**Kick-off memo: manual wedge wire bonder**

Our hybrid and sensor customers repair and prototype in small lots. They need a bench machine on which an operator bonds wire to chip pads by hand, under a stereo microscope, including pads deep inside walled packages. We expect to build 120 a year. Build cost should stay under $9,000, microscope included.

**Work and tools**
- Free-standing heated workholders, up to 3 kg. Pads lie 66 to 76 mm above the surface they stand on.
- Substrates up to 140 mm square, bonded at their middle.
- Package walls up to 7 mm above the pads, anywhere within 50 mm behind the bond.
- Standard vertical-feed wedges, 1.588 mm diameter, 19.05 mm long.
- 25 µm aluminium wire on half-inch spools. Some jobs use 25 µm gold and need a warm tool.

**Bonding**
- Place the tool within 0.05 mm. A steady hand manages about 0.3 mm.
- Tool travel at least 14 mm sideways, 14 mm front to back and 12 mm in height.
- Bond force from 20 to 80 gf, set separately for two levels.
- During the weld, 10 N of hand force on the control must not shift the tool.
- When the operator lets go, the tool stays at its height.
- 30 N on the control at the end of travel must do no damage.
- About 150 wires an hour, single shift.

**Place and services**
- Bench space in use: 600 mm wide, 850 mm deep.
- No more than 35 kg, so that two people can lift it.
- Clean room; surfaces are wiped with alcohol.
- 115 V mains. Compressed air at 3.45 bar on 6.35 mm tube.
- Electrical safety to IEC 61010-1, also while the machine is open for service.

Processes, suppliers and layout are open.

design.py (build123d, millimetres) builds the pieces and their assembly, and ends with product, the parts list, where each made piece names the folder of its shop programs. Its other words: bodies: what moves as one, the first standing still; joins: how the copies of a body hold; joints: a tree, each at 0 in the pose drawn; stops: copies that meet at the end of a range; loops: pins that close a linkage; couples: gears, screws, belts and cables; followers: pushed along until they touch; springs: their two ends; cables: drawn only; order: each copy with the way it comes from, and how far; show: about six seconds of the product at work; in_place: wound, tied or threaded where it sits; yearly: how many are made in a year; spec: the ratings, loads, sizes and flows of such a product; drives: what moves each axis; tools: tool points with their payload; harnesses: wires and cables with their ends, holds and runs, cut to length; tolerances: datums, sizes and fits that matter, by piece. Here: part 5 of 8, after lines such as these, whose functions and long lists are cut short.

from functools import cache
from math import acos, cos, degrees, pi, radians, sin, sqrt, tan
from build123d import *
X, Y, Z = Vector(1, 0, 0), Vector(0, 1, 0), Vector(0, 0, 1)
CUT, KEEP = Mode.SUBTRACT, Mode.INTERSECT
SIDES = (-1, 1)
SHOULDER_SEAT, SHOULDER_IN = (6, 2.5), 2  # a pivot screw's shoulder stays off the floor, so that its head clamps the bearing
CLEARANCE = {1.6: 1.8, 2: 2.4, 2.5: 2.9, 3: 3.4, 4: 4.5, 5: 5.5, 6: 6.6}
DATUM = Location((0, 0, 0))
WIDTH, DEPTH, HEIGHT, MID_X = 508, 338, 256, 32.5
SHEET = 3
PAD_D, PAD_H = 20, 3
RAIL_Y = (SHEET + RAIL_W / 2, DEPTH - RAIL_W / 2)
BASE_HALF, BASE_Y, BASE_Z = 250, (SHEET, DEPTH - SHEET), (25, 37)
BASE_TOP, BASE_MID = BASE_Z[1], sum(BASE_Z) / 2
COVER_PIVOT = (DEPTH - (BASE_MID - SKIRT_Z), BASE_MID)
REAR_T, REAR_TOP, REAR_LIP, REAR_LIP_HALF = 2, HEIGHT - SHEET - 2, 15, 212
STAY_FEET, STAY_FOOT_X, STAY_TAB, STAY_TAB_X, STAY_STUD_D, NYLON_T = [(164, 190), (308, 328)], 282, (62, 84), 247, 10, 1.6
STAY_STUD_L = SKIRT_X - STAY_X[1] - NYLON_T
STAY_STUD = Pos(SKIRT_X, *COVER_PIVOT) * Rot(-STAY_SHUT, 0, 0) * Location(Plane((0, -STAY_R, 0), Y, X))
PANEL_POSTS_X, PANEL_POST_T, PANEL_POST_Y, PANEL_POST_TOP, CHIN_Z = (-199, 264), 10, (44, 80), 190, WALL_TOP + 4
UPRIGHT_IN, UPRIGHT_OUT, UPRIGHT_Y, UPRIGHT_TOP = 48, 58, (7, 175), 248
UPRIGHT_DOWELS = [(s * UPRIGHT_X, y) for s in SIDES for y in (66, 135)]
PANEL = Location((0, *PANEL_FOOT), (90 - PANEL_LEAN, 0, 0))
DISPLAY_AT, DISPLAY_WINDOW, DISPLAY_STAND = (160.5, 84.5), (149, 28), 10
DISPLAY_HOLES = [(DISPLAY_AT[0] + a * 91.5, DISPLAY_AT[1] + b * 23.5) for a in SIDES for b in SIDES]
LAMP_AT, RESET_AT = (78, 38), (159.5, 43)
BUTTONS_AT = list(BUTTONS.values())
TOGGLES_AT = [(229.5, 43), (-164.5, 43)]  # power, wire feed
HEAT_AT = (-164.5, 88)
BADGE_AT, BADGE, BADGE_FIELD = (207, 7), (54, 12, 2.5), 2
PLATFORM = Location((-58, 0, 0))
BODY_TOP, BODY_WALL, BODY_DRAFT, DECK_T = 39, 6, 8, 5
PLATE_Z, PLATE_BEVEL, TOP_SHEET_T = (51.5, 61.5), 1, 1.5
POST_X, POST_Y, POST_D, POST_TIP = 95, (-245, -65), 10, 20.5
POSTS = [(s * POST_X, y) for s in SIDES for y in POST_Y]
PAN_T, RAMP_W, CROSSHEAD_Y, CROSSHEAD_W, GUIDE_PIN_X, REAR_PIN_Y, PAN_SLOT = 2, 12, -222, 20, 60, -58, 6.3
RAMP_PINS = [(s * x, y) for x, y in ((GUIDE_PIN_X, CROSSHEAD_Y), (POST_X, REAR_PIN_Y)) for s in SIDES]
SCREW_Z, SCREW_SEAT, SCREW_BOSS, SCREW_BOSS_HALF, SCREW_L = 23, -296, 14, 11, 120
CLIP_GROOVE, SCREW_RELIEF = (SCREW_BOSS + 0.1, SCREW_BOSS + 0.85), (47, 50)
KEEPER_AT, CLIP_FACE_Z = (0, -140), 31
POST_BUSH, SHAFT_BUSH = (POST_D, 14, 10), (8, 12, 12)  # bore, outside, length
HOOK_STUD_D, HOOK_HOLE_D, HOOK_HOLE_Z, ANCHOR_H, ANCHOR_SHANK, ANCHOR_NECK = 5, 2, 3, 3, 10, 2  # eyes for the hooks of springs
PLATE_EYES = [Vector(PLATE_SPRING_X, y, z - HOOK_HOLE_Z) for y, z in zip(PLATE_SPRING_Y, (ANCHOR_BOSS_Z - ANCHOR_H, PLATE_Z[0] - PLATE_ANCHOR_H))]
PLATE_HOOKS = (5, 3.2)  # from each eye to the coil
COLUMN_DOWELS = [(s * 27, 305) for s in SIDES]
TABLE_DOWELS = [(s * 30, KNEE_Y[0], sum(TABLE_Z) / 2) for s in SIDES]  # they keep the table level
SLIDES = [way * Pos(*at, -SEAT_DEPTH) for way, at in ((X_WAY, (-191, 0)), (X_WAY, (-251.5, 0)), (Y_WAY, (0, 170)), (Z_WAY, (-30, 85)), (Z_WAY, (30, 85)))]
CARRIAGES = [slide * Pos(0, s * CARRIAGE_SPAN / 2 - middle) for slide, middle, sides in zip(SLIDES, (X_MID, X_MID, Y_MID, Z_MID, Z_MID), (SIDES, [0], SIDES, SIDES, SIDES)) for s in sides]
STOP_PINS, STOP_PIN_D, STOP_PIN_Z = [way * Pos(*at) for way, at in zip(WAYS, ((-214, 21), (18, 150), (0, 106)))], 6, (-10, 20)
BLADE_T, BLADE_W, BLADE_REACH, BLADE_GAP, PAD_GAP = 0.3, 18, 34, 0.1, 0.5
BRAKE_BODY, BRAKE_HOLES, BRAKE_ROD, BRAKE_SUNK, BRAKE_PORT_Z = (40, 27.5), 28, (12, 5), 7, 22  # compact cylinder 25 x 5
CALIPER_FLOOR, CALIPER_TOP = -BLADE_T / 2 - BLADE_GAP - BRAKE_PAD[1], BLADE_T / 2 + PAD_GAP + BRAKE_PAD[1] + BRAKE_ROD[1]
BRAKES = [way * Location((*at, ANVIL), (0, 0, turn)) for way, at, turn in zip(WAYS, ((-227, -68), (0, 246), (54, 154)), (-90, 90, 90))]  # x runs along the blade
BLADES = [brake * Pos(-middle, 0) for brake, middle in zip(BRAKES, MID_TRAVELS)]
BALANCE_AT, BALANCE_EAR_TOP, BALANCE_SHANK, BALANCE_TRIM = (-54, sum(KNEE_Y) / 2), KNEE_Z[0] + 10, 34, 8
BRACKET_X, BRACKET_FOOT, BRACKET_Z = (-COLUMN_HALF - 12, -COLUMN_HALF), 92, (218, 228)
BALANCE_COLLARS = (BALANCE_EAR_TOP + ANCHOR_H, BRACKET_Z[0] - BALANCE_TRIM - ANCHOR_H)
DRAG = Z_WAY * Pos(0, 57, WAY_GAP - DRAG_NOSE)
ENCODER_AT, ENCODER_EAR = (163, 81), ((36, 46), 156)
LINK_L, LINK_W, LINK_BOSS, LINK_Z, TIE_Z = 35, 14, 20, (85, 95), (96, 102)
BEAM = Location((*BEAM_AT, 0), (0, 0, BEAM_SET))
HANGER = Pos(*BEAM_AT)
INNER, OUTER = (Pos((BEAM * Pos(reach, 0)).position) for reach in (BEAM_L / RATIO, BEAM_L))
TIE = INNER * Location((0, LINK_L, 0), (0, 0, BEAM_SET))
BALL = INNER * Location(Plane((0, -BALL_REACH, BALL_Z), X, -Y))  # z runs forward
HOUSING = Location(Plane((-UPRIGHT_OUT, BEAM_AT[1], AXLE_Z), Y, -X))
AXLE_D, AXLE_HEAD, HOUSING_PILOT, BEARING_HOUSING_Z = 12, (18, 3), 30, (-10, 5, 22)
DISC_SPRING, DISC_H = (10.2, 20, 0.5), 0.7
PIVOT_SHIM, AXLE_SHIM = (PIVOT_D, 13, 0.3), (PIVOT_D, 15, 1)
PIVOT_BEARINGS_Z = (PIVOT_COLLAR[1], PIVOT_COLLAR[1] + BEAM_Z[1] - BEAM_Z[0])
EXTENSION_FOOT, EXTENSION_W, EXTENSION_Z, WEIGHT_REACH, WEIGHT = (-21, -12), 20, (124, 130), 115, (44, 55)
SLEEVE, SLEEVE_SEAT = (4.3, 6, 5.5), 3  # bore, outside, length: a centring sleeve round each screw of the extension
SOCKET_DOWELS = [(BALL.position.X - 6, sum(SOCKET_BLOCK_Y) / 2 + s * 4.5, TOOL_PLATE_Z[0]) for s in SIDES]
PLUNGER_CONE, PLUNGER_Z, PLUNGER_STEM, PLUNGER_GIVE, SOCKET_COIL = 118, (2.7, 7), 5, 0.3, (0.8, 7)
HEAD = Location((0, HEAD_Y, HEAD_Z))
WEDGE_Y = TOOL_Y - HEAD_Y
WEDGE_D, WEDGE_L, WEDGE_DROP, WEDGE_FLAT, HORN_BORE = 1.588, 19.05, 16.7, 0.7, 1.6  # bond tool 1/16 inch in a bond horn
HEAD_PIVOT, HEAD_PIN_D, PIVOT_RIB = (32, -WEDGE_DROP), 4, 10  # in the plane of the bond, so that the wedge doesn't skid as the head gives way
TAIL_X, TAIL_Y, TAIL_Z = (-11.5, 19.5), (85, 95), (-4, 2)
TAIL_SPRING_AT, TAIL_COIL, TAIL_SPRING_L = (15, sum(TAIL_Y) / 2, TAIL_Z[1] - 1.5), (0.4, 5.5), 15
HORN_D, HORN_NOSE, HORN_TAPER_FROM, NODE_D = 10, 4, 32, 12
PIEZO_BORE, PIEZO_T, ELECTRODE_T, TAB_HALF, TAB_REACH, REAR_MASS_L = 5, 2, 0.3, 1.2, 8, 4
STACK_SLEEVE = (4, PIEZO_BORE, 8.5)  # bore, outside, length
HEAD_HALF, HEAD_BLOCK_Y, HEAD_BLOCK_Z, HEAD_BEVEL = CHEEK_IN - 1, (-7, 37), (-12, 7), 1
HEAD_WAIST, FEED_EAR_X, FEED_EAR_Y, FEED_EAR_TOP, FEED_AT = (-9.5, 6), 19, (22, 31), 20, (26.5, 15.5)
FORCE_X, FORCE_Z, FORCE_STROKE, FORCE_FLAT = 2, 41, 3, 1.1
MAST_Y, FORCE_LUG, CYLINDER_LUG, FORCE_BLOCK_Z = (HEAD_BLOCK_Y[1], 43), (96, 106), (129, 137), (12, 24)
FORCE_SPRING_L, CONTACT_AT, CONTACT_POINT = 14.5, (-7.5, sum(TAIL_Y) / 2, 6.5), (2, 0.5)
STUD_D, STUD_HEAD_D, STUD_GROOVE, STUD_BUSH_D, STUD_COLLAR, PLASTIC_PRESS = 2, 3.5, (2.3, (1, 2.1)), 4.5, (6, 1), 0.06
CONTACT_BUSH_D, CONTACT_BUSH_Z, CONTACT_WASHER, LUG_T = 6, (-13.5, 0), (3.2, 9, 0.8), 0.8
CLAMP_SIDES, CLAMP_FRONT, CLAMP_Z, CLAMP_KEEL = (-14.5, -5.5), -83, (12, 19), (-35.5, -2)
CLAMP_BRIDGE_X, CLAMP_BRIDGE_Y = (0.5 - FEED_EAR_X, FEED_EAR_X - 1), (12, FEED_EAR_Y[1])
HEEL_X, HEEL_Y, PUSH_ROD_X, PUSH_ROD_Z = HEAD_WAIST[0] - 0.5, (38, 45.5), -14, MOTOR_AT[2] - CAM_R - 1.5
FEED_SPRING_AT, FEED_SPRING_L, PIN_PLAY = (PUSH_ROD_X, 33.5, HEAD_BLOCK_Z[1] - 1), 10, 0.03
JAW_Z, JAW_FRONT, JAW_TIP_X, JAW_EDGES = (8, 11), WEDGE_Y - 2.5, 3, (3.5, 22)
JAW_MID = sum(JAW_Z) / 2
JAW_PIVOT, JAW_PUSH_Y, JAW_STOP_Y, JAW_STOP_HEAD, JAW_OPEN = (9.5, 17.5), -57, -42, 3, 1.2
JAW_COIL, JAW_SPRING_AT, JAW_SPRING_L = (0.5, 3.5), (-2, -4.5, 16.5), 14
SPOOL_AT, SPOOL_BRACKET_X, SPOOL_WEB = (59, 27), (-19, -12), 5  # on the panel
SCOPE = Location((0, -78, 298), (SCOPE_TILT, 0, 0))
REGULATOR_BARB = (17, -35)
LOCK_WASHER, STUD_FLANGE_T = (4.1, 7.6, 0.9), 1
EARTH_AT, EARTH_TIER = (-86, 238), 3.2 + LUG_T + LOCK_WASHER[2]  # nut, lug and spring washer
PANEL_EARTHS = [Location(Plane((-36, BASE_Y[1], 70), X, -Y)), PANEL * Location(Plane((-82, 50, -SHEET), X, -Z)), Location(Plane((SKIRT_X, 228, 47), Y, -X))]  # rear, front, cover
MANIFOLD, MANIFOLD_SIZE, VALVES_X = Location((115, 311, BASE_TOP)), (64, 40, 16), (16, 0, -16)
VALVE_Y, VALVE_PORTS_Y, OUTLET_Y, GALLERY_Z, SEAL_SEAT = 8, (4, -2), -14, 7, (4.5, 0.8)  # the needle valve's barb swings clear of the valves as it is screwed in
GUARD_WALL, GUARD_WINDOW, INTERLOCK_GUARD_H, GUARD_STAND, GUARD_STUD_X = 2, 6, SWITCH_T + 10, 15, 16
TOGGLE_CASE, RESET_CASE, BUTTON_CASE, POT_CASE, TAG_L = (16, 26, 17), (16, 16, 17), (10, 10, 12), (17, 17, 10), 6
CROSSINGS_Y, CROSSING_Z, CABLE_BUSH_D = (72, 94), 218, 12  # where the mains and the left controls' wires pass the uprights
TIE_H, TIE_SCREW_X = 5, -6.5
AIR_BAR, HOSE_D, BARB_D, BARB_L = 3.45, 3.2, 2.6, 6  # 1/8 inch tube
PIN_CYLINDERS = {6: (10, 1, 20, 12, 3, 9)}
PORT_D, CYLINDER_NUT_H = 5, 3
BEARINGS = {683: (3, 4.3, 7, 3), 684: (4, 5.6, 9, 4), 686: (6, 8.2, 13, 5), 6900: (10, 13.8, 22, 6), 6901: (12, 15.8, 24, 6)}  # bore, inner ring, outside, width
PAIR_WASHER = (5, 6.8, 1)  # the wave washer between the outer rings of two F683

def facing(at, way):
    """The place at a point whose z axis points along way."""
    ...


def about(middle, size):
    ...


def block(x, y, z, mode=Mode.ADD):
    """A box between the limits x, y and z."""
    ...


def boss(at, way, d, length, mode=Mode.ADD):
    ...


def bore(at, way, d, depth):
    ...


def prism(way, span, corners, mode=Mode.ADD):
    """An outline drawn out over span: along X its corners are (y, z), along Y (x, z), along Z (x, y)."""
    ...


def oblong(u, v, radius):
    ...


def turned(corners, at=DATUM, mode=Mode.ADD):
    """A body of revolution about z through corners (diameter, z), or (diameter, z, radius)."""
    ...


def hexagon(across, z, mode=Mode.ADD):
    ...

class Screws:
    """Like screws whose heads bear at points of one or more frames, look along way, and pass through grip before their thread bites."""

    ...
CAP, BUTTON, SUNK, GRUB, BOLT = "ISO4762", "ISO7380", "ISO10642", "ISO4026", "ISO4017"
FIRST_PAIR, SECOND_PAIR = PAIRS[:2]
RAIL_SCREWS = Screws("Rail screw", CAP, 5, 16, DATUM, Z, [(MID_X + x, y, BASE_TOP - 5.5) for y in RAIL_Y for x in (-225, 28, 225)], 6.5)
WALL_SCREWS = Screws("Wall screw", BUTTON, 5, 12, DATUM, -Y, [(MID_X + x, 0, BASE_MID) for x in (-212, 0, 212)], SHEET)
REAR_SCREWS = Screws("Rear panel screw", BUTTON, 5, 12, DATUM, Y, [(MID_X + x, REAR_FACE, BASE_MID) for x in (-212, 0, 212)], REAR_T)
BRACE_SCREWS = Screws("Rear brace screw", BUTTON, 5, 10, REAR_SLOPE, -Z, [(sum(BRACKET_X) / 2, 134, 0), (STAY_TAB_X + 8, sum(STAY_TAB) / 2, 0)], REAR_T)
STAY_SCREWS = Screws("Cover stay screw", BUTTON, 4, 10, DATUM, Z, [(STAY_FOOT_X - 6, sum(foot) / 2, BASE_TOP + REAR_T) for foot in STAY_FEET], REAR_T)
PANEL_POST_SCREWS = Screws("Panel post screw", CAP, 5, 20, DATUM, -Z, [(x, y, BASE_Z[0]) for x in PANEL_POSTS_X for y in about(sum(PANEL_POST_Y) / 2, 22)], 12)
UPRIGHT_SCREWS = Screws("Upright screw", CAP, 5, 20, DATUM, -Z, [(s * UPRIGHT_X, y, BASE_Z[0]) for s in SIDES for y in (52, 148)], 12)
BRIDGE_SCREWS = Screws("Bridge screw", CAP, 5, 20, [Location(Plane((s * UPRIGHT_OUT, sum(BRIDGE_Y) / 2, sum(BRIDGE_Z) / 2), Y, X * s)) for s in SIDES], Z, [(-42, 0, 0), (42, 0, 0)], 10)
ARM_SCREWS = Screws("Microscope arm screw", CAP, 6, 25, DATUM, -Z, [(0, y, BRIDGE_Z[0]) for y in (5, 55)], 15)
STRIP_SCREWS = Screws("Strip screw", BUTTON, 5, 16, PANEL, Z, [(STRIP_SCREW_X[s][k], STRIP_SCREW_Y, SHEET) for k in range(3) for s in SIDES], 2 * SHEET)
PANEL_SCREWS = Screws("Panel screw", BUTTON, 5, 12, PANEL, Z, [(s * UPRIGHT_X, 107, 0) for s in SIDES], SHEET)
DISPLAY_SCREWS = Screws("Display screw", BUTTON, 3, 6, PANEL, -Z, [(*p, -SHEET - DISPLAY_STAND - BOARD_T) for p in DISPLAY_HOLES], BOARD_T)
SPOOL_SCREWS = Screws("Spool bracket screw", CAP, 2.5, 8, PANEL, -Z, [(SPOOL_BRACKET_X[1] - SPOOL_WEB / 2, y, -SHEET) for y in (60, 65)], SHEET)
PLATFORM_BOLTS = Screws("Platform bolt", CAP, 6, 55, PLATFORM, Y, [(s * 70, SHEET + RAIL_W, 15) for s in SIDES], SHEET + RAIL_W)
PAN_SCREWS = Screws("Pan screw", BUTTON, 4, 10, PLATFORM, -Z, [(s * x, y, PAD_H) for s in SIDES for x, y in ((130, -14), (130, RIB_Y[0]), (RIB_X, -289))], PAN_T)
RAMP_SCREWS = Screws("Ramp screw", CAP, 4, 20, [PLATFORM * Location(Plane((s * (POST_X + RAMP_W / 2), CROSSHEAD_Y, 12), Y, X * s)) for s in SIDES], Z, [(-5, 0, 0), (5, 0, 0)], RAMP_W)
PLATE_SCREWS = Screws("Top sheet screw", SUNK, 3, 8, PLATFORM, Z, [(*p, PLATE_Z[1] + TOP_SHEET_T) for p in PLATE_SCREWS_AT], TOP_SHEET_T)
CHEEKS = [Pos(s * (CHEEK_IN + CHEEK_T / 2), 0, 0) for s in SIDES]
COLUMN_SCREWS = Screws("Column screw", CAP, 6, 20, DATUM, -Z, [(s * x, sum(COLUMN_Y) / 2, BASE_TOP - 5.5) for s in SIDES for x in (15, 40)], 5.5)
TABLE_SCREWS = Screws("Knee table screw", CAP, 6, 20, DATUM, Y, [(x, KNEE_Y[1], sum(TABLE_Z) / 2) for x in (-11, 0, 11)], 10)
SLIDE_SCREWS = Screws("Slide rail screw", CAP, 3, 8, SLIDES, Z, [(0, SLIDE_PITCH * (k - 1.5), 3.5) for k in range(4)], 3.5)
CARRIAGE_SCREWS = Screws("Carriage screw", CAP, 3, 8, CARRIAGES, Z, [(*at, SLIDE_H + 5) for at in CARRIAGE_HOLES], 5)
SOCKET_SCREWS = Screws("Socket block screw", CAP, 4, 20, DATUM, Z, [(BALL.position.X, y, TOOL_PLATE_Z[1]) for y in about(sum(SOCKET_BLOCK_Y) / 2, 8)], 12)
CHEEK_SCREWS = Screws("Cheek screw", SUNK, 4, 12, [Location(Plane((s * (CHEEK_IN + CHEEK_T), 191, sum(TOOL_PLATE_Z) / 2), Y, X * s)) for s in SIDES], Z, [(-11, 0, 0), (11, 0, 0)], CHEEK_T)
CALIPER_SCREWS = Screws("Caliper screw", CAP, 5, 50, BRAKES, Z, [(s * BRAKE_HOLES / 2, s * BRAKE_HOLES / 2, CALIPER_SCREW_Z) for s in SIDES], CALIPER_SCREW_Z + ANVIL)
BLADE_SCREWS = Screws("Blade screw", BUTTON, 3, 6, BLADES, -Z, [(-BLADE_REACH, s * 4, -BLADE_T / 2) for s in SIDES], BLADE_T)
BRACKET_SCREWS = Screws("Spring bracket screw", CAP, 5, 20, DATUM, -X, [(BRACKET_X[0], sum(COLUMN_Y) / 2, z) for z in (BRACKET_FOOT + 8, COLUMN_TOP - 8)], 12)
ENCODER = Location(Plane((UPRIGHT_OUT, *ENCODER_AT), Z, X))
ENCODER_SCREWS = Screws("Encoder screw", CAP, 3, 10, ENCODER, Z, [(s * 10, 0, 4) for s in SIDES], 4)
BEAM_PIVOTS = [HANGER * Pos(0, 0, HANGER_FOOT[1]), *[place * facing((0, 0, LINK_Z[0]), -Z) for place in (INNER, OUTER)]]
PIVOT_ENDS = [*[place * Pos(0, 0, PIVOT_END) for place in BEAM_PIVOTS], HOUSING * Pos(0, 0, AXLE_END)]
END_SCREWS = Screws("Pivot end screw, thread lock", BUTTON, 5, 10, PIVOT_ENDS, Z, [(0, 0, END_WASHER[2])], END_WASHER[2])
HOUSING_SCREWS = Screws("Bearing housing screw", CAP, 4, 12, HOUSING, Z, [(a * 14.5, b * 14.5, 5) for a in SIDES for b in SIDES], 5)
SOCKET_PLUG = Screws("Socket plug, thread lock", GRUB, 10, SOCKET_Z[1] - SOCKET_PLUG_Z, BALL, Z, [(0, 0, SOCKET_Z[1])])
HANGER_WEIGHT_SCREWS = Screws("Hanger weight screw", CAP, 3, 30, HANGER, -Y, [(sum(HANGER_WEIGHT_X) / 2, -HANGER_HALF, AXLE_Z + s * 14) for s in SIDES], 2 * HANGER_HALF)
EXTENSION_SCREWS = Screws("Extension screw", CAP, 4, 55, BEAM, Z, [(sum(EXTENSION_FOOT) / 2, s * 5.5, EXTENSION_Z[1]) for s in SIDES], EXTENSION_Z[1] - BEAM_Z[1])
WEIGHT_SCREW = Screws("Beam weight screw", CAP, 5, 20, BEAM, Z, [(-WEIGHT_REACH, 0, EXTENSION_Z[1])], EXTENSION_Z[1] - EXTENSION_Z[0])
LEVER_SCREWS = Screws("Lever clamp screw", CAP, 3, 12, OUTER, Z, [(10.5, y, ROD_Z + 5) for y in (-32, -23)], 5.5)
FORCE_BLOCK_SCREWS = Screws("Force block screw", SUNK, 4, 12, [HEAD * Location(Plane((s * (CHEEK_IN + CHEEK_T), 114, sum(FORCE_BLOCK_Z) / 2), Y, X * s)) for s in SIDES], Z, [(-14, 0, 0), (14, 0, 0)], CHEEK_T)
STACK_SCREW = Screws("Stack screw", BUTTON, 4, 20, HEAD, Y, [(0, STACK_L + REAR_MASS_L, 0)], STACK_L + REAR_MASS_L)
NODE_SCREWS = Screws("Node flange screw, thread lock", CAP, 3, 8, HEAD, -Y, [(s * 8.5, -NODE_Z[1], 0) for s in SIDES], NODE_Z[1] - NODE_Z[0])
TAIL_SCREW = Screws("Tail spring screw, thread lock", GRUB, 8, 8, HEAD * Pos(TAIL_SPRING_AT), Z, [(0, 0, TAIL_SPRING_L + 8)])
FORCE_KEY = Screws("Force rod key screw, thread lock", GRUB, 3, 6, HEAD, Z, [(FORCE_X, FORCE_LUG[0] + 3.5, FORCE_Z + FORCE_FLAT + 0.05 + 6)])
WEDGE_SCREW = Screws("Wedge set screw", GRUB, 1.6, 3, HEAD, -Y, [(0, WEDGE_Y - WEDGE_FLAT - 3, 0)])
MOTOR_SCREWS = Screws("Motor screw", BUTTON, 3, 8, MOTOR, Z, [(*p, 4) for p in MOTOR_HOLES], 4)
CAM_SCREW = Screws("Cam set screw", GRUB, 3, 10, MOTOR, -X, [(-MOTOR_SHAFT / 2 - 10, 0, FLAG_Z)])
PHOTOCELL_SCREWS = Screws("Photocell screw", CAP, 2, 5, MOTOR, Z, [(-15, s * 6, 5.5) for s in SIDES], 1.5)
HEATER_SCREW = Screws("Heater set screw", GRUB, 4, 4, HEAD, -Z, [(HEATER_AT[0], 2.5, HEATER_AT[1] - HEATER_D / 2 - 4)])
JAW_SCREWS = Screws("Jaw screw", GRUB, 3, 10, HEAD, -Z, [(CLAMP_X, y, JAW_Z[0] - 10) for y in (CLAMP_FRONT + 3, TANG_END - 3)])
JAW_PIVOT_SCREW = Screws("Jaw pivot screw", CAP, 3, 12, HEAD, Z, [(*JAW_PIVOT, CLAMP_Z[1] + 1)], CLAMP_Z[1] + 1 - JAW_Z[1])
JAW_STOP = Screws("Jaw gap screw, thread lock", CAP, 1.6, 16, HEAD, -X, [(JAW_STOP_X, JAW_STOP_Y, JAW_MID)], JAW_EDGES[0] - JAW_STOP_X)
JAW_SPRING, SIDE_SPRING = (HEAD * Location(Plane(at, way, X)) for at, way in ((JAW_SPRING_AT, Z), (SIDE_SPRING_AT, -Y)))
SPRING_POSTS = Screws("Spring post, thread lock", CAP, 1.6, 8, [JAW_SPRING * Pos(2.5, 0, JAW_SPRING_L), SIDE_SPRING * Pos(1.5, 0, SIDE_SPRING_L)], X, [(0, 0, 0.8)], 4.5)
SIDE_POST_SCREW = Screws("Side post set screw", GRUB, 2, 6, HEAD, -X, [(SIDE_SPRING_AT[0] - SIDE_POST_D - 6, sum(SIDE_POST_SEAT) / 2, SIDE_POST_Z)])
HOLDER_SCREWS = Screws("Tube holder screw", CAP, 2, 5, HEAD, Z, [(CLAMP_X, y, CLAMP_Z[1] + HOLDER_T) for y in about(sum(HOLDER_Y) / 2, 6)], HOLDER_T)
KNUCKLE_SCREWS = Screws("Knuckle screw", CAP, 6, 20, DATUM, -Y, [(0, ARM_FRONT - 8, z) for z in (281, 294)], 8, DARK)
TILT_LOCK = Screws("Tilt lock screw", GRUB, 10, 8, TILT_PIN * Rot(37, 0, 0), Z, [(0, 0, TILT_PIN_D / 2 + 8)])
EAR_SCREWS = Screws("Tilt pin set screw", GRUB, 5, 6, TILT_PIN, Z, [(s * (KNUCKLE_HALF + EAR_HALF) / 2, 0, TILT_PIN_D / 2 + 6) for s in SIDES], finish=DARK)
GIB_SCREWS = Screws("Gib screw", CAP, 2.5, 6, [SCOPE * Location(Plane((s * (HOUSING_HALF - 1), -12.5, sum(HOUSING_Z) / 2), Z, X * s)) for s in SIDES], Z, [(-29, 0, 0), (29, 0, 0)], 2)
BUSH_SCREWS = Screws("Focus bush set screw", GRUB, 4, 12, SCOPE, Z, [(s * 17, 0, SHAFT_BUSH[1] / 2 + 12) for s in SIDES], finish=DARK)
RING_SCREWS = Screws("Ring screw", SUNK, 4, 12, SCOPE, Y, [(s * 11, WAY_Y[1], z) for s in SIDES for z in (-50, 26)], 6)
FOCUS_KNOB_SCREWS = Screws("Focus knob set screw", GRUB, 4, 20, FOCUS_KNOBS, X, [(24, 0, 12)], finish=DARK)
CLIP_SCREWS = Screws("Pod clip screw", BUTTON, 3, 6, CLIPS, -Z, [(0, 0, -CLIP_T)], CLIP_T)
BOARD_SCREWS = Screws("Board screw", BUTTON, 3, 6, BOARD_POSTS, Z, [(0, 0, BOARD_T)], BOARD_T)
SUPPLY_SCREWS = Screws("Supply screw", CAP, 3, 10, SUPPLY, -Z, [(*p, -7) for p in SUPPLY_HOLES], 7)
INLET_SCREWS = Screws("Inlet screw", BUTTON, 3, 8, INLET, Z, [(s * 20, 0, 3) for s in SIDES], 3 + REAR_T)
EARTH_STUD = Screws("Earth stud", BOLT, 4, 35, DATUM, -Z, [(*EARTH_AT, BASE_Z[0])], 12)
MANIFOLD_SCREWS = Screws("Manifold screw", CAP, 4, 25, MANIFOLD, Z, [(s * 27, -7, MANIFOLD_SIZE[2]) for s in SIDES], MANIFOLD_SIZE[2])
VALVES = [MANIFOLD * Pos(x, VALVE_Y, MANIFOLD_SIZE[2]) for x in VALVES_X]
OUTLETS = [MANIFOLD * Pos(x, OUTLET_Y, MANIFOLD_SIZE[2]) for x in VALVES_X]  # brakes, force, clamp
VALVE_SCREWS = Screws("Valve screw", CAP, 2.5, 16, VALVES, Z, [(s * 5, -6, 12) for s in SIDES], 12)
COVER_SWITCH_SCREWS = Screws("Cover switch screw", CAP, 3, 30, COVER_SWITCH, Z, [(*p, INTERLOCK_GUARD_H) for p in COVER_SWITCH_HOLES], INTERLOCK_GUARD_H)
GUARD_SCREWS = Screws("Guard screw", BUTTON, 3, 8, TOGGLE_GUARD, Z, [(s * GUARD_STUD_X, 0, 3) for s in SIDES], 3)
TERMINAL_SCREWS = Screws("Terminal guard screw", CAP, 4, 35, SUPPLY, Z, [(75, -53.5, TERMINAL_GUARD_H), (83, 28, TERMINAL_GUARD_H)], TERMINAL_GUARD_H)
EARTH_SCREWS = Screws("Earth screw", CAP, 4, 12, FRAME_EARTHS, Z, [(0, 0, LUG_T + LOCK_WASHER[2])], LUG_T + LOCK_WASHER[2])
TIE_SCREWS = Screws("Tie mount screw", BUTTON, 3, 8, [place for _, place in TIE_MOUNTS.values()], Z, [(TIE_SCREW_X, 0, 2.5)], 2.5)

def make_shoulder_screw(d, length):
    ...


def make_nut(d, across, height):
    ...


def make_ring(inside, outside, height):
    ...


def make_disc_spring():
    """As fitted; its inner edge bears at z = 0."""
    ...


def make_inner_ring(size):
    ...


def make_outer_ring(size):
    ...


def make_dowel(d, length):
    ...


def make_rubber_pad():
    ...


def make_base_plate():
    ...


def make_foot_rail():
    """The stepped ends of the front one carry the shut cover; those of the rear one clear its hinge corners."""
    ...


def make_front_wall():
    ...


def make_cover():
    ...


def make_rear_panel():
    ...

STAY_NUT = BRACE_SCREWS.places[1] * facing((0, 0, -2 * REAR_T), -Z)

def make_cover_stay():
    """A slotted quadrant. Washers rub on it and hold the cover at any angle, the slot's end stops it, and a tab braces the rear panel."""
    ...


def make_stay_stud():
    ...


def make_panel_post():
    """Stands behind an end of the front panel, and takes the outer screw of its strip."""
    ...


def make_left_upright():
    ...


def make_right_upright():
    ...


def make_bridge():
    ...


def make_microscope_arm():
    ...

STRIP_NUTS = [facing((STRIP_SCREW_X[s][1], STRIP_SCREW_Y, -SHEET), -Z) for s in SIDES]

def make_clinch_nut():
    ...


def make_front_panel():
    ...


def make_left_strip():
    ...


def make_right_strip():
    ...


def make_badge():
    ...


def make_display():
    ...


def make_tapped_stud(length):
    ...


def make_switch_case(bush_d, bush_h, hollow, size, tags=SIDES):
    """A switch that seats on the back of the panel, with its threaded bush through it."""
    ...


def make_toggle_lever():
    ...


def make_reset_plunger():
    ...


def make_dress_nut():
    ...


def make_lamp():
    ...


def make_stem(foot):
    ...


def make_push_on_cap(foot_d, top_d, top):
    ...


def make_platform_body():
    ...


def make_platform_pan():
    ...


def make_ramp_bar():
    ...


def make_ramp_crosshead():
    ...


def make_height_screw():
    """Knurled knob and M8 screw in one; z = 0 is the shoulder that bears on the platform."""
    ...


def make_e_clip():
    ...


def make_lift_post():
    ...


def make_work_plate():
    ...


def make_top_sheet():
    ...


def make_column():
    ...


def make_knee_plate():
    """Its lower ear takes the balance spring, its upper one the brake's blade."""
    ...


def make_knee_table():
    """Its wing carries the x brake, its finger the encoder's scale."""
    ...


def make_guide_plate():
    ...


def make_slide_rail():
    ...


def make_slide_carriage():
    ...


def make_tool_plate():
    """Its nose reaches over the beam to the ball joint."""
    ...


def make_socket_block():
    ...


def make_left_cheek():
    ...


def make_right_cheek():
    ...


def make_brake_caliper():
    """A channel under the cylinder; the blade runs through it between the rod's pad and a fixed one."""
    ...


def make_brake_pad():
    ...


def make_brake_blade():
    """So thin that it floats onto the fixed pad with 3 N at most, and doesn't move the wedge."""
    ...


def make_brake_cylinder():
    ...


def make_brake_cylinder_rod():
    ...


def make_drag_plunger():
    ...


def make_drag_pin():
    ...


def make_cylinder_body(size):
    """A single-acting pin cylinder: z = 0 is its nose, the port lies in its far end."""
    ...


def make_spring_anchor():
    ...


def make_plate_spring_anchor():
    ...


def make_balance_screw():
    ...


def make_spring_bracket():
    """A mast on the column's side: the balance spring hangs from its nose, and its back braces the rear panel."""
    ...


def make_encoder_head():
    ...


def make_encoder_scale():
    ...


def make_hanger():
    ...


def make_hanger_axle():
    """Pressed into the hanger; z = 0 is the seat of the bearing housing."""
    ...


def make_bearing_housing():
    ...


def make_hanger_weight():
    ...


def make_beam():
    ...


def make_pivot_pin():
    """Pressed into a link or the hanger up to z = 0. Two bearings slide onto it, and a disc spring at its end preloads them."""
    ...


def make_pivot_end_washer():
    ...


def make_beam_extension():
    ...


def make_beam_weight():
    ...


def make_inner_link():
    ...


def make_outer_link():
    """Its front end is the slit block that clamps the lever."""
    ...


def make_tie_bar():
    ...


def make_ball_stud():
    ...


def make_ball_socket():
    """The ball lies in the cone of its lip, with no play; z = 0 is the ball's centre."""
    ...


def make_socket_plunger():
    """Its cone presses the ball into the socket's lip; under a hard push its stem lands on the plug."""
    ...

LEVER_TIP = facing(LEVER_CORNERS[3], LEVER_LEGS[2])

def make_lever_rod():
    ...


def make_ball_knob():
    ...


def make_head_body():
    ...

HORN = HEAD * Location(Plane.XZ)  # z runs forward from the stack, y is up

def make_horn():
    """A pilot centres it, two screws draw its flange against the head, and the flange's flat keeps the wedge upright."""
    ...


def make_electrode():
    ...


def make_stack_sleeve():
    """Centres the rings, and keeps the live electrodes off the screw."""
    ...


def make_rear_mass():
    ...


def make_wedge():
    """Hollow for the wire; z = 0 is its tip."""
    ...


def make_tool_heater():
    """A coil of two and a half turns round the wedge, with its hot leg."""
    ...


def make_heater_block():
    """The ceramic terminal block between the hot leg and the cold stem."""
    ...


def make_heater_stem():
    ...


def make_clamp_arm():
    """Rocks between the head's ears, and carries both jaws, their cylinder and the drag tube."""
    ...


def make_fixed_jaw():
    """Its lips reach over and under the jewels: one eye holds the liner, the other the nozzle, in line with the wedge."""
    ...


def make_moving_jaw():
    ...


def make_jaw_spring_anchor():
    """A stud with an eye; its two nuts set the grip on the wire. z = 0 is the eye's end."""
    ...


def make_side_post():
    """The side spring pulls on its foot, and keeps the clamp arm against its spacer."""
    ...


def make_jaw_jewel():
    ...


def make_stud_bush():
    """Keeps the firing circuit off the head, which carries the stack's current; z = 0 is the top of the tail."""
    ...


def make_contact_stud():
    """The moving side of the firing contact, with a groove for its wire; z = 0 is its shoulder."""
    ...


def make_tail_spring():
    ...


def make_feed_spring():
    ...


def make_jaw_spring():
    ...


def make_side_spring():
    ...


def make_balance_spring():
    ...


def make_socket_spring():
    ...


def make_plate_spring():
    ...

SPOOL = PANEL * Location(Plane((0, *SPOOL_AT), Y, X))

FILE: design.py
MANIFOLD_PLUGS = Screws("Manifold plug, thread seal", GRUB, 3, 3, MANIFOLD, -Y, [(x, -MANIFOLD_SIZE[1] / 2, 5) for x in VALVES_X])
MANIFOLD_FEED = MANIFOLD * facing((MANIFOLD_SIZE[0] / 2, VALVE_Y + VALVE_PORTS_Y[0], GALLERY_Z), X)


@cache
def make_solenoid_valve():
    with BuildPart() as valve:
        block((-7.5, 7.5), (-9, 11), (0, 12))
        block((-7.5, 7.5), (-3, 11), (12, 40))
        for y in VALVE_PORTS_Y:
            bore((0, y, 0), Z, 1.6, 6)
        VALVE_SCREWS.clear(VALVES[0], which=FIRST_PAIR)
    return valve.part


@cache
def make_hose_barb():
    with BuildPart() as barb:
        turned([(0, -4), (5, -4), (5, 0), (BARB_D, 0), (BARB_D, 3 + BARB_L), (0, 3 + BARB_L)])
        hexagon(7, (0, 3))
        bore((0, 0, -4), Z, 1.5, 13)
    return barb.part


def barb_tip(d, side=1):
    return (side * (d / 2 + 1.5 + BARB_L), 0, (d + 3) / 2)


@cache
def make_hose_fitting(d, barbs=(1,)):
    """An elbow or a tee that screws into a port of d."""
    with BuildPart() as fitting:
        block(about(0, d + 3), about(0, d + 3), (0, d + 3))
        boss((0, 0, 0), -Z, d, 4)
        for s in barbs:
            boss(barb_tip(d, s), -s * X, BARB_D, BARB_L)
            bore(barb_tip(d, s), -s * X, 1.4, barb_tip(d)[0])
        bore((0, 0, -4), Z, 1.5, barb_tip(d)[2] + 5)
    return fitting.part


def make_needle_valve():
    with BuildPart() as valve:
        turned([(0, -4), (5, -4), (5, 0), (8, 0), (8, 14), (3, 14), (3, 19), (7, 19), (7, 23), (0, 23)])
        hexagon(8, (0, 4))
        boss((0, 0, 9), -X, BARB_D, 4 + BARB_L)
        bore((0, 0, -4), Z, 1.5, 14)
        bore((0, 0, 9), -X, 1.4, 4 + BARB_L)
    return valve.part


def make_air_regulator():
    """Mounted through the rear panel, with its knob outside."""
    reach, z = REGULATOR_BARB
    with BuildPart() as regulator:
        turned([(0, -41), (22, -41), (22, -REAR_T), (12, -REAR_T), (12, 8), (5, 8), (5, 12), (10, 12), (10, 20), (0, 20)])
        boss((-reach, 0, z), X, BARB_D, 2 * reach)
        bore((-reach, 0, z), X, 1.5, 2 * reach)
    return regulator.part


def make_air_inlet():
    """A bulkhead union for 6.35 mm tube."""
    with BuildPart() as union:
        turned([(1.5, -20), (BARB_D, -20), (BARB_D, -14), (14, -14), (14, 0), (12, 0), (12, 10), (6.35, 10), (6.35, -6), (1.5, -6)])
        hexagon(17, (0, 4))
        bore((0, 0, 0), Z, 6.35, 4)
    return union.part


@cache
def make_tie_mount():
    with BuildPart() as mount:
        prism(Z, (0, TIE_H), oblong((TIE_SCREW_X - 4, 4), about(0, 8), 2))
        block(about(0, 3), about(0, 8), (1.5, 3), CUT)
        bore((TIE_SCREW_X, 0, 0), Z, CLEARANCE[3], TIE_H)
        bore((TIE_SCREW_X, 0, TIE_SCREWS.grip), Z, 6.2, TIE_H)
    return mount.part


@cache
def make_adhesive_mount():
    with BuildPart() as mount:
        prism(Z, (0, 1.5), oblong(about(0, 19), about(0, 19), 2))
        block(about(0, 8), about(0, 8), (0, TIE_H))
        block(about(0, 3), about(0, 8), (1.5, 3), CUT)
    return mount.part


@cache
def make_cable_bush():
    wall, d = UPRIGHT_OUT - UPRIGHT_IN, CABLE_BUSH_D + 0.15
    with BuildPart() as bush:
        turned([(10, -wall - 1, 0.5), (d, -wall - 1), (d, 0), (15, 0), (15, 1.5), (10, 1.5, 1)])
    return bush.part


# ==== Where the small parts sit

def back_to_back(place, start, end):
    """The places of two bearings whose outer faces lie at those heights."""
    return [place * Pos(0, 0, start), place * facing((0, 0, end), -Z)]


COVER_PIVOTS = [facing((MID_X + s * BASE_HALF, *COVER_PIVOT), s * X) for s in SIDES]
HEIGHT_SCREW = PLATFORM * Location(Plane((0, SCREW_SEAT, SCREW_Z), Z, Y))
TIE_PIVOTS = [place * Pos(0, LINK_L, LINK_Z[1]) for place in (INNER, OUTER)]
HEAD_PIVOTS = [HEAD * facing((s * HEAD_HALF, *HEAD_PIVOT), s * X) for s in SIDES]
FEED_PIVOTS = [HEAD * facing((s * HEAD_HALF, *FEED_AT), s * X) for s in SIDES]
BEAM_BEARINGS = [place for pivot in BEAM_PIVOTS for place in back_to_back(pivot, *PIVOT_BEARINGS_Z)]
TIE_BEARINGS, HEAD_BEARINGS = ([place * Pos(0, 0, 1) for place in pivots] for pivots in (TIE_PIVOTS, HEAD_PIVOTS))
SPINDLE_BEARINGS = back_to_back(HOUSING, *BEARING_HOUSING_Z[::2])
SPOOL_BEARINGS = back_to_back(SPOOL, *SPOOL_BRACKET_X)
BALANCE_FOOT = Pos(*BALANCE_AT, BALANCE_COLLARS[0])
BALANCE_HEAD = Location(Plane((*BALANCE_AT, BALANCE_COLLARS[1]), X, -Z))
BALANCE_SPRING = BALANCE_FOOT * Pos(0, 0, HOOK_HOLE_Z + HOOK_HOLE_D / 2)
SOCKET_SPRING = BALL * Pos(0, 0, PLUNGER_Z[1])
PLATE_ANCHORS = [PLATFORM * Location(Plane(eye + Z * HOOK_HOLE_Z, X, -Z)) for eye in PLATE_EYES]
PLATE_SPRING = PLATFORM * facing(PLATE_EYES[0], PLATE_EYES[1] - PLATE_EYES[0]) * Pos(0, 0, PLATE_HOOKS[0])
STAY_PIN = STAY_STUD * facing((0, 0, -STAY_STUD_L), -Z)
FORCE_LINE = HEAD * Location(Plane((FORCE_X, 0, FORCE_Z), -X, Y))
JAW_AXIS = HEAD * Pos(*JAW_PIVOT, JAW_Z[1])
JAW_BEARINGS = back_to_back(HEAD * Pos(*JAW_PIVOT), *CLAMP_Z)
JEWELS = [HEAD * facing((0, WEDGE_Y, JAW_MID), -s * X) for s in SIDES]  # moving, fixed
CLAMP_CYLINDER = HEAD * Location(Plane((CLAMP_SIDES[1], JAW_PUSH_Y, JAW_MID), Y, -X))
FEED_SPRING = HEAD * Pos(*FEED_SPRING_AT)
CONTACT = HEAD * Pos(*CONTACT_AT[:2], FORCE_BLOCK_Z[1])
CONTACT_SCREW = Screws("Firing contact screw", BUTTON, 3, 25, HEAD * Pos(CONTACT_AT), Z, [(0, 0, CONTACT_POINT[1] + 25)], finish="brass")
CONTACT_STUD = HEAD * Pos(*CONTACT_AT[:2], TAIL_Z[1] + STUD_COLLAR[1])
TAIL_SPRING = HEAD * Pos(TAIL_SPRING_AT)
STACK = [HORN * Pos(0, 0, -k * (PIEZO_T + ELECTRODE_T)) for k in range(1, 5)]
FOCUS_SHAFT = SCOPE * Location(Plane((0, 0, 0), -Y, X))
TOGGLES = [PANEL * Pos(*at, 1) for at in TOGGLES_AT]
TOGGLE_THROW = 20
DISPLAY = PANEL * Pos(*DISPLAY_AT, -SHEET - DISPLAY_STAND)
ELECTRODES = [place * Rot(0, 0, 12 * (-1) ** k) for k, place in enumerate(STACK)]
EARTH_NUTS = [Pos(*EARTH_AT, BASE_TOP + k * EARTH_TIER) for k in range(4)] + [place * Pos(0, 0, STUD_FLANGE_T + LUG_T + LOCK_WASHER[2]) for place in PANEL_EARTHS]
CONTACT_NUTS = [CONTACT * Pos(0, 0, CONTACT_WASHER[2] + k * (2.4 + LUG_T)) for k in range(2)]
CABLE_BUSHES = [facing((s * UPRIGHT_OUT, y, CROSSING_Z), s * X) for s in SIDES for y in CROSSINGS_Y]
BRAKE_CYLINDERS = [place * Pos(0, 0, CALIPER_TOP) * Rot(0, 0, turn) for place, turn in zip(BRAKES, (-90, 180, 0))]
BRAKE_PORTS = [place * Location(Plane((BRAKE_BODY[0] / 2, 0, BRAKE_PORT_Z), barbs, X)) for place, barbs in zip(BRAKE_CYLINDERS, (Z, Y, -Y))]
BRAKE_PADS = [place * facing((0, 0, s * (BLADE_T / 2 + gap)), s * Z) for s, gap in ((1, PAD_GAP), (-1, BLADE_GAP)) for place in BRAKES]  # on the rods, then the fixed ones
CLAMP_PORT = CLAMP_CYLINDER * Pos(0, 0, PIN_CYLINDERS[6][2])
BARBS = [*OUTLETS[:2], MANIFOLD_FEED, FORCE_LINE * Pos(0, 0, CYLINDER_LUG[0] + PIN_CYLINDERS[6][2])]

if __name__ == "__main__":
    assembly = Compound(children=[
        DATUM * make_base_plate(),  # Base plate-1
        *[Pos(MID_X, y) * make_foot_rail() for y in RAIL_Y],  # Foot rail
        *[Pos(MID_X + s * 195, y, PAD_H) * make_rubber_pad() for y in RAIL_Y for s in SIDES],  # Rubber pad
        DATUM * make_front_wall(),  # Front wall-1
        DATUM * make_rear_panel(),  # Rear panel-1
        DATUM * make_left_upright(),  # Left upright-1
        DATUM * make_right_upright(),  # Right upright-1
        *[Pos(*at, BASE_Z[0] + 1) * make_dowel(4, 18) for at in UPRIGHT_DOWELS],  # Upright dowel
        DATUM * make_bridge(),  # Bridge-1
        DATUM * make_microscope_arm(),  # Microscope arm-1
        DATUM * make_cover(),  # Cover-1
        *[place * make_shoulder_screw(6, 6) for place in COVER_PIVOTS],  # Cover pivot screw
        *[place * make_ring(6.1, 12, 0.5) for place in COVER_PIVOTS],  # Cover shim
        *[place * Pos(0, 0, 0.5) * make_ring(6.4, 12, 0.5) for place in COVER_PIVOTS],  # Cover contact washer
        *[place * Pos(0, 0, 1 + SHEET) * make_ring(6.4, 12, 1.6) for place in COVER_PIVOTS],  # Cover washer
        DATUM * make_cover_stay(),  # Cover stay-1
        STAY_NUT * make_clinch_nut(),  # Cover stay nut-1
        STAY_STUD * make_stay_stud(),  # Stay stud-1
        STAY_PIN * make_shoulder_screw(6, 6),  # Stay pin screw-1
        *[STAY_PIN * Pos(0, 0, z) * make_ring(6.4, 12, NYLON_T) for z in (0, NYLON_T + REAR_T)],  # Stay friction washer
        STAY_PIN * Pos(0, 0, 2 * NYLON_T + REAR_T) * make_ring(6.4, 12, 0.5),  # Stay spring washer-1
        *[Pos(x, 0) * make_panel_post() for x in PANEL_POSTS_X],  # Panel post

        PANEL * make_front_panel(),  # Front panel-1
        *[PANEL * place * make_clinch_nut() for place in STRIP_NUTS],  # Strip nut
        PANEL * make_left_strip(),  # Left strip-1
        PANEL * make_right_strip(),  # Right strip-1
        PANEL * Pos(*BADGE_AT, SHEET) * make_badge(),  # Badge-1
        *[PANEL * Pos(*at, -SHEET) * make_tapped_stud(DISPLAY_STAND) for at in DISPLAY_HOLES],  # Display stud
        *[PANEL * Pos(*TOGGLES_AT[0], -SHEET) * Pos(s * GUARD_STUD_X, 0) * make_tapped_stud(GUARD_STAND) for s in SIDES],  # Guard stud
        DISPLAY * make_display(),  # Display-1
        PANEL * Pos(*TOGGLES_AT[0]) * make_switch_case(12, 3.5, 8, TOGGLE_CASE),  # Toggle switch case-1
        PANEL * Pos(*TOGGLES_AT[1]) * make_switch_case(12, 3.5, 8, TOGGLE_CASE),  # Feed switch case-1
        TOGGLES[0] * Rot(-TOGGLE_THROW, 0, 0) * make_toggle_lever(),  # Toggle switch lever-1
        TOGGLES[1] * Rot(-TOGGLE_THROW, 0, 0) * make_toggle_lever(),  # Feed switch lever-1
        PANEL * Pos(*RESET_AT) * make_switch_case(12, 3.5, 10.2, RESET_CASE),  # Reset button case-1
        PANEL * Pos(*RESET_AT) * make_reset_plunger(),  # Reset button plunger-1
        *[PANEL * Pos(*at) * make_dress_nut() for at in (*TOGGLES_AT, RESET_AT)],  # Dress nut
        *[PANEL * Pos(*at) * make_switch_case(7, 4, 4, BUTTON_CASE) for at in BUTTONS_AT],  # Push button case
        *[PANEL * Pos(*at) * make_stem(1.5 - SHEET) for at in BUTTONS_AT],  # Push button plunger
        *[PANEL * Pos(*at) * make_push_on_cap(8.5, 8.5, 12) for at in BUTTONS_AT],  # Push button cap

        PANEL * Pos(*HEAT_AT) * make_switch_case(7, 4, 4, POT_CASE, (-1, 0, 1)),  # Heat potentiometer-1
        PANEL * Pos(*HEAT_AT) * make_stem(-SHEET),  # Heat potentiometer shaft-1
        PANEL * Pos(*HEAT_AT) * make_push_on_cap(16, 14, 18),  # Heat knob-1
        *[PANEL * Pos(*at) * make_nut(7, 10, 2) for at in (*BUTTONS_AT, HEAT_AT)],  # Panel nut
        PANEL * Pos(*LAMP_AT) * make_lamp(),  # Amber lamp-1
        PANEL * Pos(*LAMP_AT, -SHEET - 2) * make_nut(8, 10, 2),  # Lamp nut-1

        PLATFORM * make_platform_body(),  # Platform body-1
        PLATFORM * make_platform_pan(),  # Platform pan-1
        *[PLATFORM * Pos(s * 95, -270, PAD_H) * make_rubber_pad() for s in SIDES],  # Rubber pad
        *[PLATFORM * Pos(s * POST_X, 0) * make_ramp_bar() for s in SIDES],  # Ramp bar
        PLATFORM * Pos(0, CROSSHEAD_Y) * make_ramp_crosshead(),  # Ramp crosshead-1
        *[PLATFORM * Pos(*at, PAD_H) * make_dowel(6, 14) for at in RAMP_PINS],  # Ramp guide pin
        HEIGHT_SCREW * make_height_screw(),  # Height screw-1
        HEIGHT_SCREW * Pos(0, 0, CLIP_GROOVE[0]) * make_e_clip(),  # Height screw clip-1
        HEIGHT_SCREW * make_ring(*SHAFT_BUSH),  # Height screw bush-1
        *[PLATFORM * Pos(*at, BODY_TOP - POST_BUSH[2]) * make_ring(*POST_BUSH) for at in POSTS],  # Post bush
        *[PLATFORM * Pos(*at, POST_TIP) * make_lift_post() for at in POSTS],  # Lift post
        PLATFORM * make_work_plate(),  # Work plate-1
        PLATFORM * Pos(0, 0, PLATE_Z[1]) * make_top_sheet(),  # Top sheet-1
        PLATFORM * facing((*KEEPER_AT, PLATE_Z[0]), -Z) * make_shoulder_screw(6, 20),  # Keeper screw-1
        PLATE_ANCHORS[1] * make_plate_spring_anchor(),  # Plate spring anchor-1
        PLATE_SPRING * make_plate_spring(),  # Plate spring-1

        DATUM * make_column(),  # Column-1
        *[Pos(*at, BASE_Z[0] + 1) * make_dowel(4, 18) for at in COLUMN_DOWELS],  # Column dowel
        DATUM * make_knee_plate(),  # Knee plate-1
        DATUM * make_knee_table(),  # Knee table-1
        *[facing(at, Y) * Pos(0, 0, -9) * make_dowel(4, 18) for at in TABLE_DOWELS],  # Knee table dowel
        DATUM * make_guide_plate(),  # Guide plate-1
        DATUM * make_tool_plate(),  # Tool plate-1
        *[place * make_slide_rail() for place in SLIDES],  # Slide rail
        *[place * make_slide_carriage() for place in CARRIAGES],  # Slide carriage
        *[place * Pos(0, 0, STOP_PIN_Z[0]) * make_dowel(STOP_PIN_D, STOP_PIN_Z[1] - STOP_PIN_Z[0]) for place in STOP_PINS],  # Slide stop pin
        CHEEKS[0] * make_left_cheek(),  # Left cheek-1
        CHEEKS[1] * make_right_cheek(),  # Right cheek-1
        *[place * make_brake_caliper() for place in BRAKES],  # Brake caliper
        *[place * make_brake_cylinder() for place in BRAKE_CYLINDERS],  # Brake cylinder
        *[place * make_brake_cylinder_rod() for place in BRAKE_CYLINDERS],  # Brake cylinder rod
        BRAKE_PORTS[0] * make_hose_fitting(PORT_D),  # Hose elbow-1
        *[place * make_hose_fitting(PORT_D, SIDES) for place in BRAKE_PORTS[1:]],  # Hose tee
        *[place * make_brake_pad() for place in BRAKE_PADS],  # Brake pad
        *[place * make_brake_blade() for place in BLADES],  # Brake blade
        DRAG * make_drag_plunger(),  # Drag plunger-1
        DRAG * make_drag_pin(),  # Drag plunger pin-1
        *[place * make_spring_anchor() for place in (BALANCE_FOOT, PLATE_ANCHORS[0])],  # Spring anchor
        BALANCE_SPRING * make_balance_spring(),  # Balance spring-1
        BALANCE_HEAD * make_balance_screw(),  # Balance screw-1
        DATUM * make_spring_bracket(),  # Spring bracket-1
        Pos(*BALANCE_AT, BRACKET_Z[1]) * make_nut(4, 7, 3.2),  # Balance nut-1
        Pos(*BALANCE_AT, BRACKET_Z[0] - 3.2) * make_nut(4, 7, 3.2),  # Balance lock nut-1
        ENCODER * make_encoder_head(),  # Height encoder head-1
        Pos(ENCODER_EAR[0][1], ENCODER_AT[0]) * make_encoder_scale(),  # Height encoder scale-1

        HOUSING * make_bearing_housing(),  # Bearing housing-1
        *[place * make_inner_ring(6901) for place in SPINDLE_BEARINGS],  # Spindle bearing inner
        *[place * make_outer_ring(6901) for place in SPINDLE_BEARINGS],  # Spindle bearing outer
        HOUSING * Pos(0, 0, BEARING_HOUSING_Z[0] - 2) * make_ring(AXLE_D, 15.5, 2),  # Spindle spacer-1
        HOUSING * Pos(0, 0, BEARING_HOUSING_Z[2]) * make_ring(*AXLE_SHIM),  # Axle shim-1
        HANGER * make_hanger(),  # Hanger-1
        HOUSING * make_hanger_axle(),  # Hanger axle-1
        HANGER * make_hanger_weight(),  # Hanger counterweight-1
        BEAM * make_beam(),  # Beam-1
        BEAM * make_beam_extension(),  # Beam extension-1
        *[place * Pos(0, 0, -EXTENSION_SCREWS.grip - SLEEVE_SEAT) * make_ring(*SLEEVE) for place in EXTENSION_SCREWS.places],  # Centring sleeve
        BEAM * Pos(-WEIGHT_REACH, 0, EXTENSION_Z[0]) * make_beam_weight(),  # Beam counterweight-1
        *[place * make_inner_ring(6900) for place in BEAM_BEARINGS],  # Beam bearing inner
        *[place * make_outer_ring(6900) for place in BEAM_BEARINGS],  # Beam bearing outer
        *[place * make_pivot_pin() for place in BEAM_PIVOTS],  # Pivot pin
        *[place * Pos(0, 0, PIVOT_BEARINGS_Z[1]) * make_ring(*PIVOT_SHIM) for place in BEAM_PIVOTS],  # Pivot shim
        *[place * Pos(0, 0, -DISC_H) * make_disc_spring() for place in PIVOT_ENDS],  # Pivot disc spring
        *[place * make_pivot_end_washer() for place in PIVOT_ENDS],  # Pivot end washer
        INNER * make_inner_link(),  # Inner link-1
        OUTER * make_outer_link(),  # Outer link-1
        TIE * make_tie_bar(),  # Tie bar-1
        *[place * make_inner_ring(686) for place in TIE_BEARINGS],  # Tie bearing inner
        *[place * make_outer_ring(686) for place in TIE_BEARINGS],  # Tie bearing outer
        *[place * Pos(0, 0, -SHOULDER_IN) * make_shoulder_screw(6, 8) for place in TIE_PIVOTS],  # Tie pivot screw
        *[place * make_ring(6, 8, 1) for place in TIE_PIVOTS],  # Tie spacer
        BALL * make_ball_stud(),  # Ball stud-1
        DATUM * make_socket_block(),  # Socket block-1
        *[Pos(at) * Pos(0, 0, -6) * make_dowel(3, 18) for at in SOCKET_DOWELS],  # Socket block dowel
        BALL * make_ball_socket(),  # Ball socket-1
        BALL * make_socket_plunger(),  # Socket plunger-1
        SOCKET_SPRING * make_socket_spring(),  # Socket spring-1
        OUTER * make_lever_rod(),  # Lever rod-1
        OUTER * LEVER_TIP * make_ball_knob(),  # Ball knob-1

        HEAD * make_head_body(),  # Head body-1
        *[place * Pos(0, 0, -4) * make_dowel(HEAD_PIN_D, 10) for place in HEAD_PIVOTS],  # Head pivot pin
        HEAD_PIVOTS[0] * make_ring(HEAD_PIN_D, 5.5, 1),  # Head spacer-1
        HEAD_PIVOTS[1] * make_ring(4.1, 5.6, 1),  # Head wave washer-1
        CONTACT_STUD * Pos(0, 0, -STUD_COLLAR[1]) * make_stud_bush(),  # Stud bush-1
        CONTACT_STUD * make_contact_stud(),  # Contact stud-1
        TAIL_SPRING * make_tail_spring(),  # Tail spring-1
        *[place * make_inner_ring(684) for place in HEAD_BEARINGS],  # Head bearing inner
        *[place * make_outer_ring(684) for place in HEAD_BEARINGS],  # Head bearing outer
        HORN * make_horn(),  # Horn-1
        *[place * Pos(0, 0, ELECTRODE_T) * make_ring(PIEZO_BORE, HORN_D, PIEZO_T) for place in STACK],  # Piezo ring
        *[place * make_electrode() for place in ELECTRODES],  # Electrode
        HORN * Pos(0, 0, -STACK_SLEEVE[2]) * make_stack_sleeve(),  # Stack sleeve-1
        STACK[-1] * Pos(0, 0, -REAR_MASS_L) * make_rear_mass(),  # Rear mass-1
        HEAD * Pos(0, WEDGE_Y, -WEDGE_DROP) * make_wedge(),  # Bonding wedge-1
        HEAD * make_tool_heater(),  # Tool heater-1
        HEAD * make_heater_block(),  # Heater terminal block-1
        HEAD * make_heater_stem(),  # Heater stem-1
        HEAD * make_clamp_arm(),  # Clamp arm-1
        *[place * Pos(0, 0, -10) * make_dowel(HEAD_PIN_D, 10) for place in FEED_PIVOTS],  # Feed pivot pin
        HEAD * facing((CLAMP_BRIDGE_X[1], *FEED_AT), X) * make_ring(HEAD_PIN_D, 5.5, 1),  # Feed spacer-1
        HEAD * facing((PUSH_ROD_X, HEEL_Y[0], PUSH_ROD_Z), Y) * make_dowel(3, 30),  # Clamp push rod-1
        FEED_SPRING * make_feed_spring(),  # Feed spring-1
        HEAD * make_side_post(),  # Side post-1
        SIDE_SPRING * make_side_spring(),  # Side spring-1
        HEAD * make_fixed_jaw(),  # Fixed jaw-1
        HEAD * make_moving_jaw(),  # Moving jaw-1
        *[place * make_jaw_jewel() for place in JEWELS],  # Jaw jewel
        *[place * make_inner_ring(683) for place in JAW_BEARINGS],  # Jaw bearing inner
        *[place * make_outer_ring(683) for place in JAW_BEARINGS],  # Jaw bearing outer
        *[JAW_AXIS * Pos(0, 0, z) * make_ring(3, 4.2, 1) for z in (0, 4, 8)],  # Jaw spacer
        JAW_BEARINGS[0] * Pos(0, 0, BEARINGS[683][3]) * make_ring(*PAIR_WASHER),  # Jaw wave washer-1
        JAW_SPRING * make_jaw_spring(),  # Jaw spring-1
        JAW_SPRING * make_jaw_spring_anchor(),  # Jaw spring anchor-1
        *[HEAD * Location(Plane((x, *JAW_SPRING_AT[1:]), Y, s * X)) * make_nut(2, 4, 1.6) for x, s in zip(CLAMP_SIDES, SIDES)],  # Jaw anchor nut
        CLAMP_CYLINDER * make_cylinder_body(6),  # Clamp cylinder-1
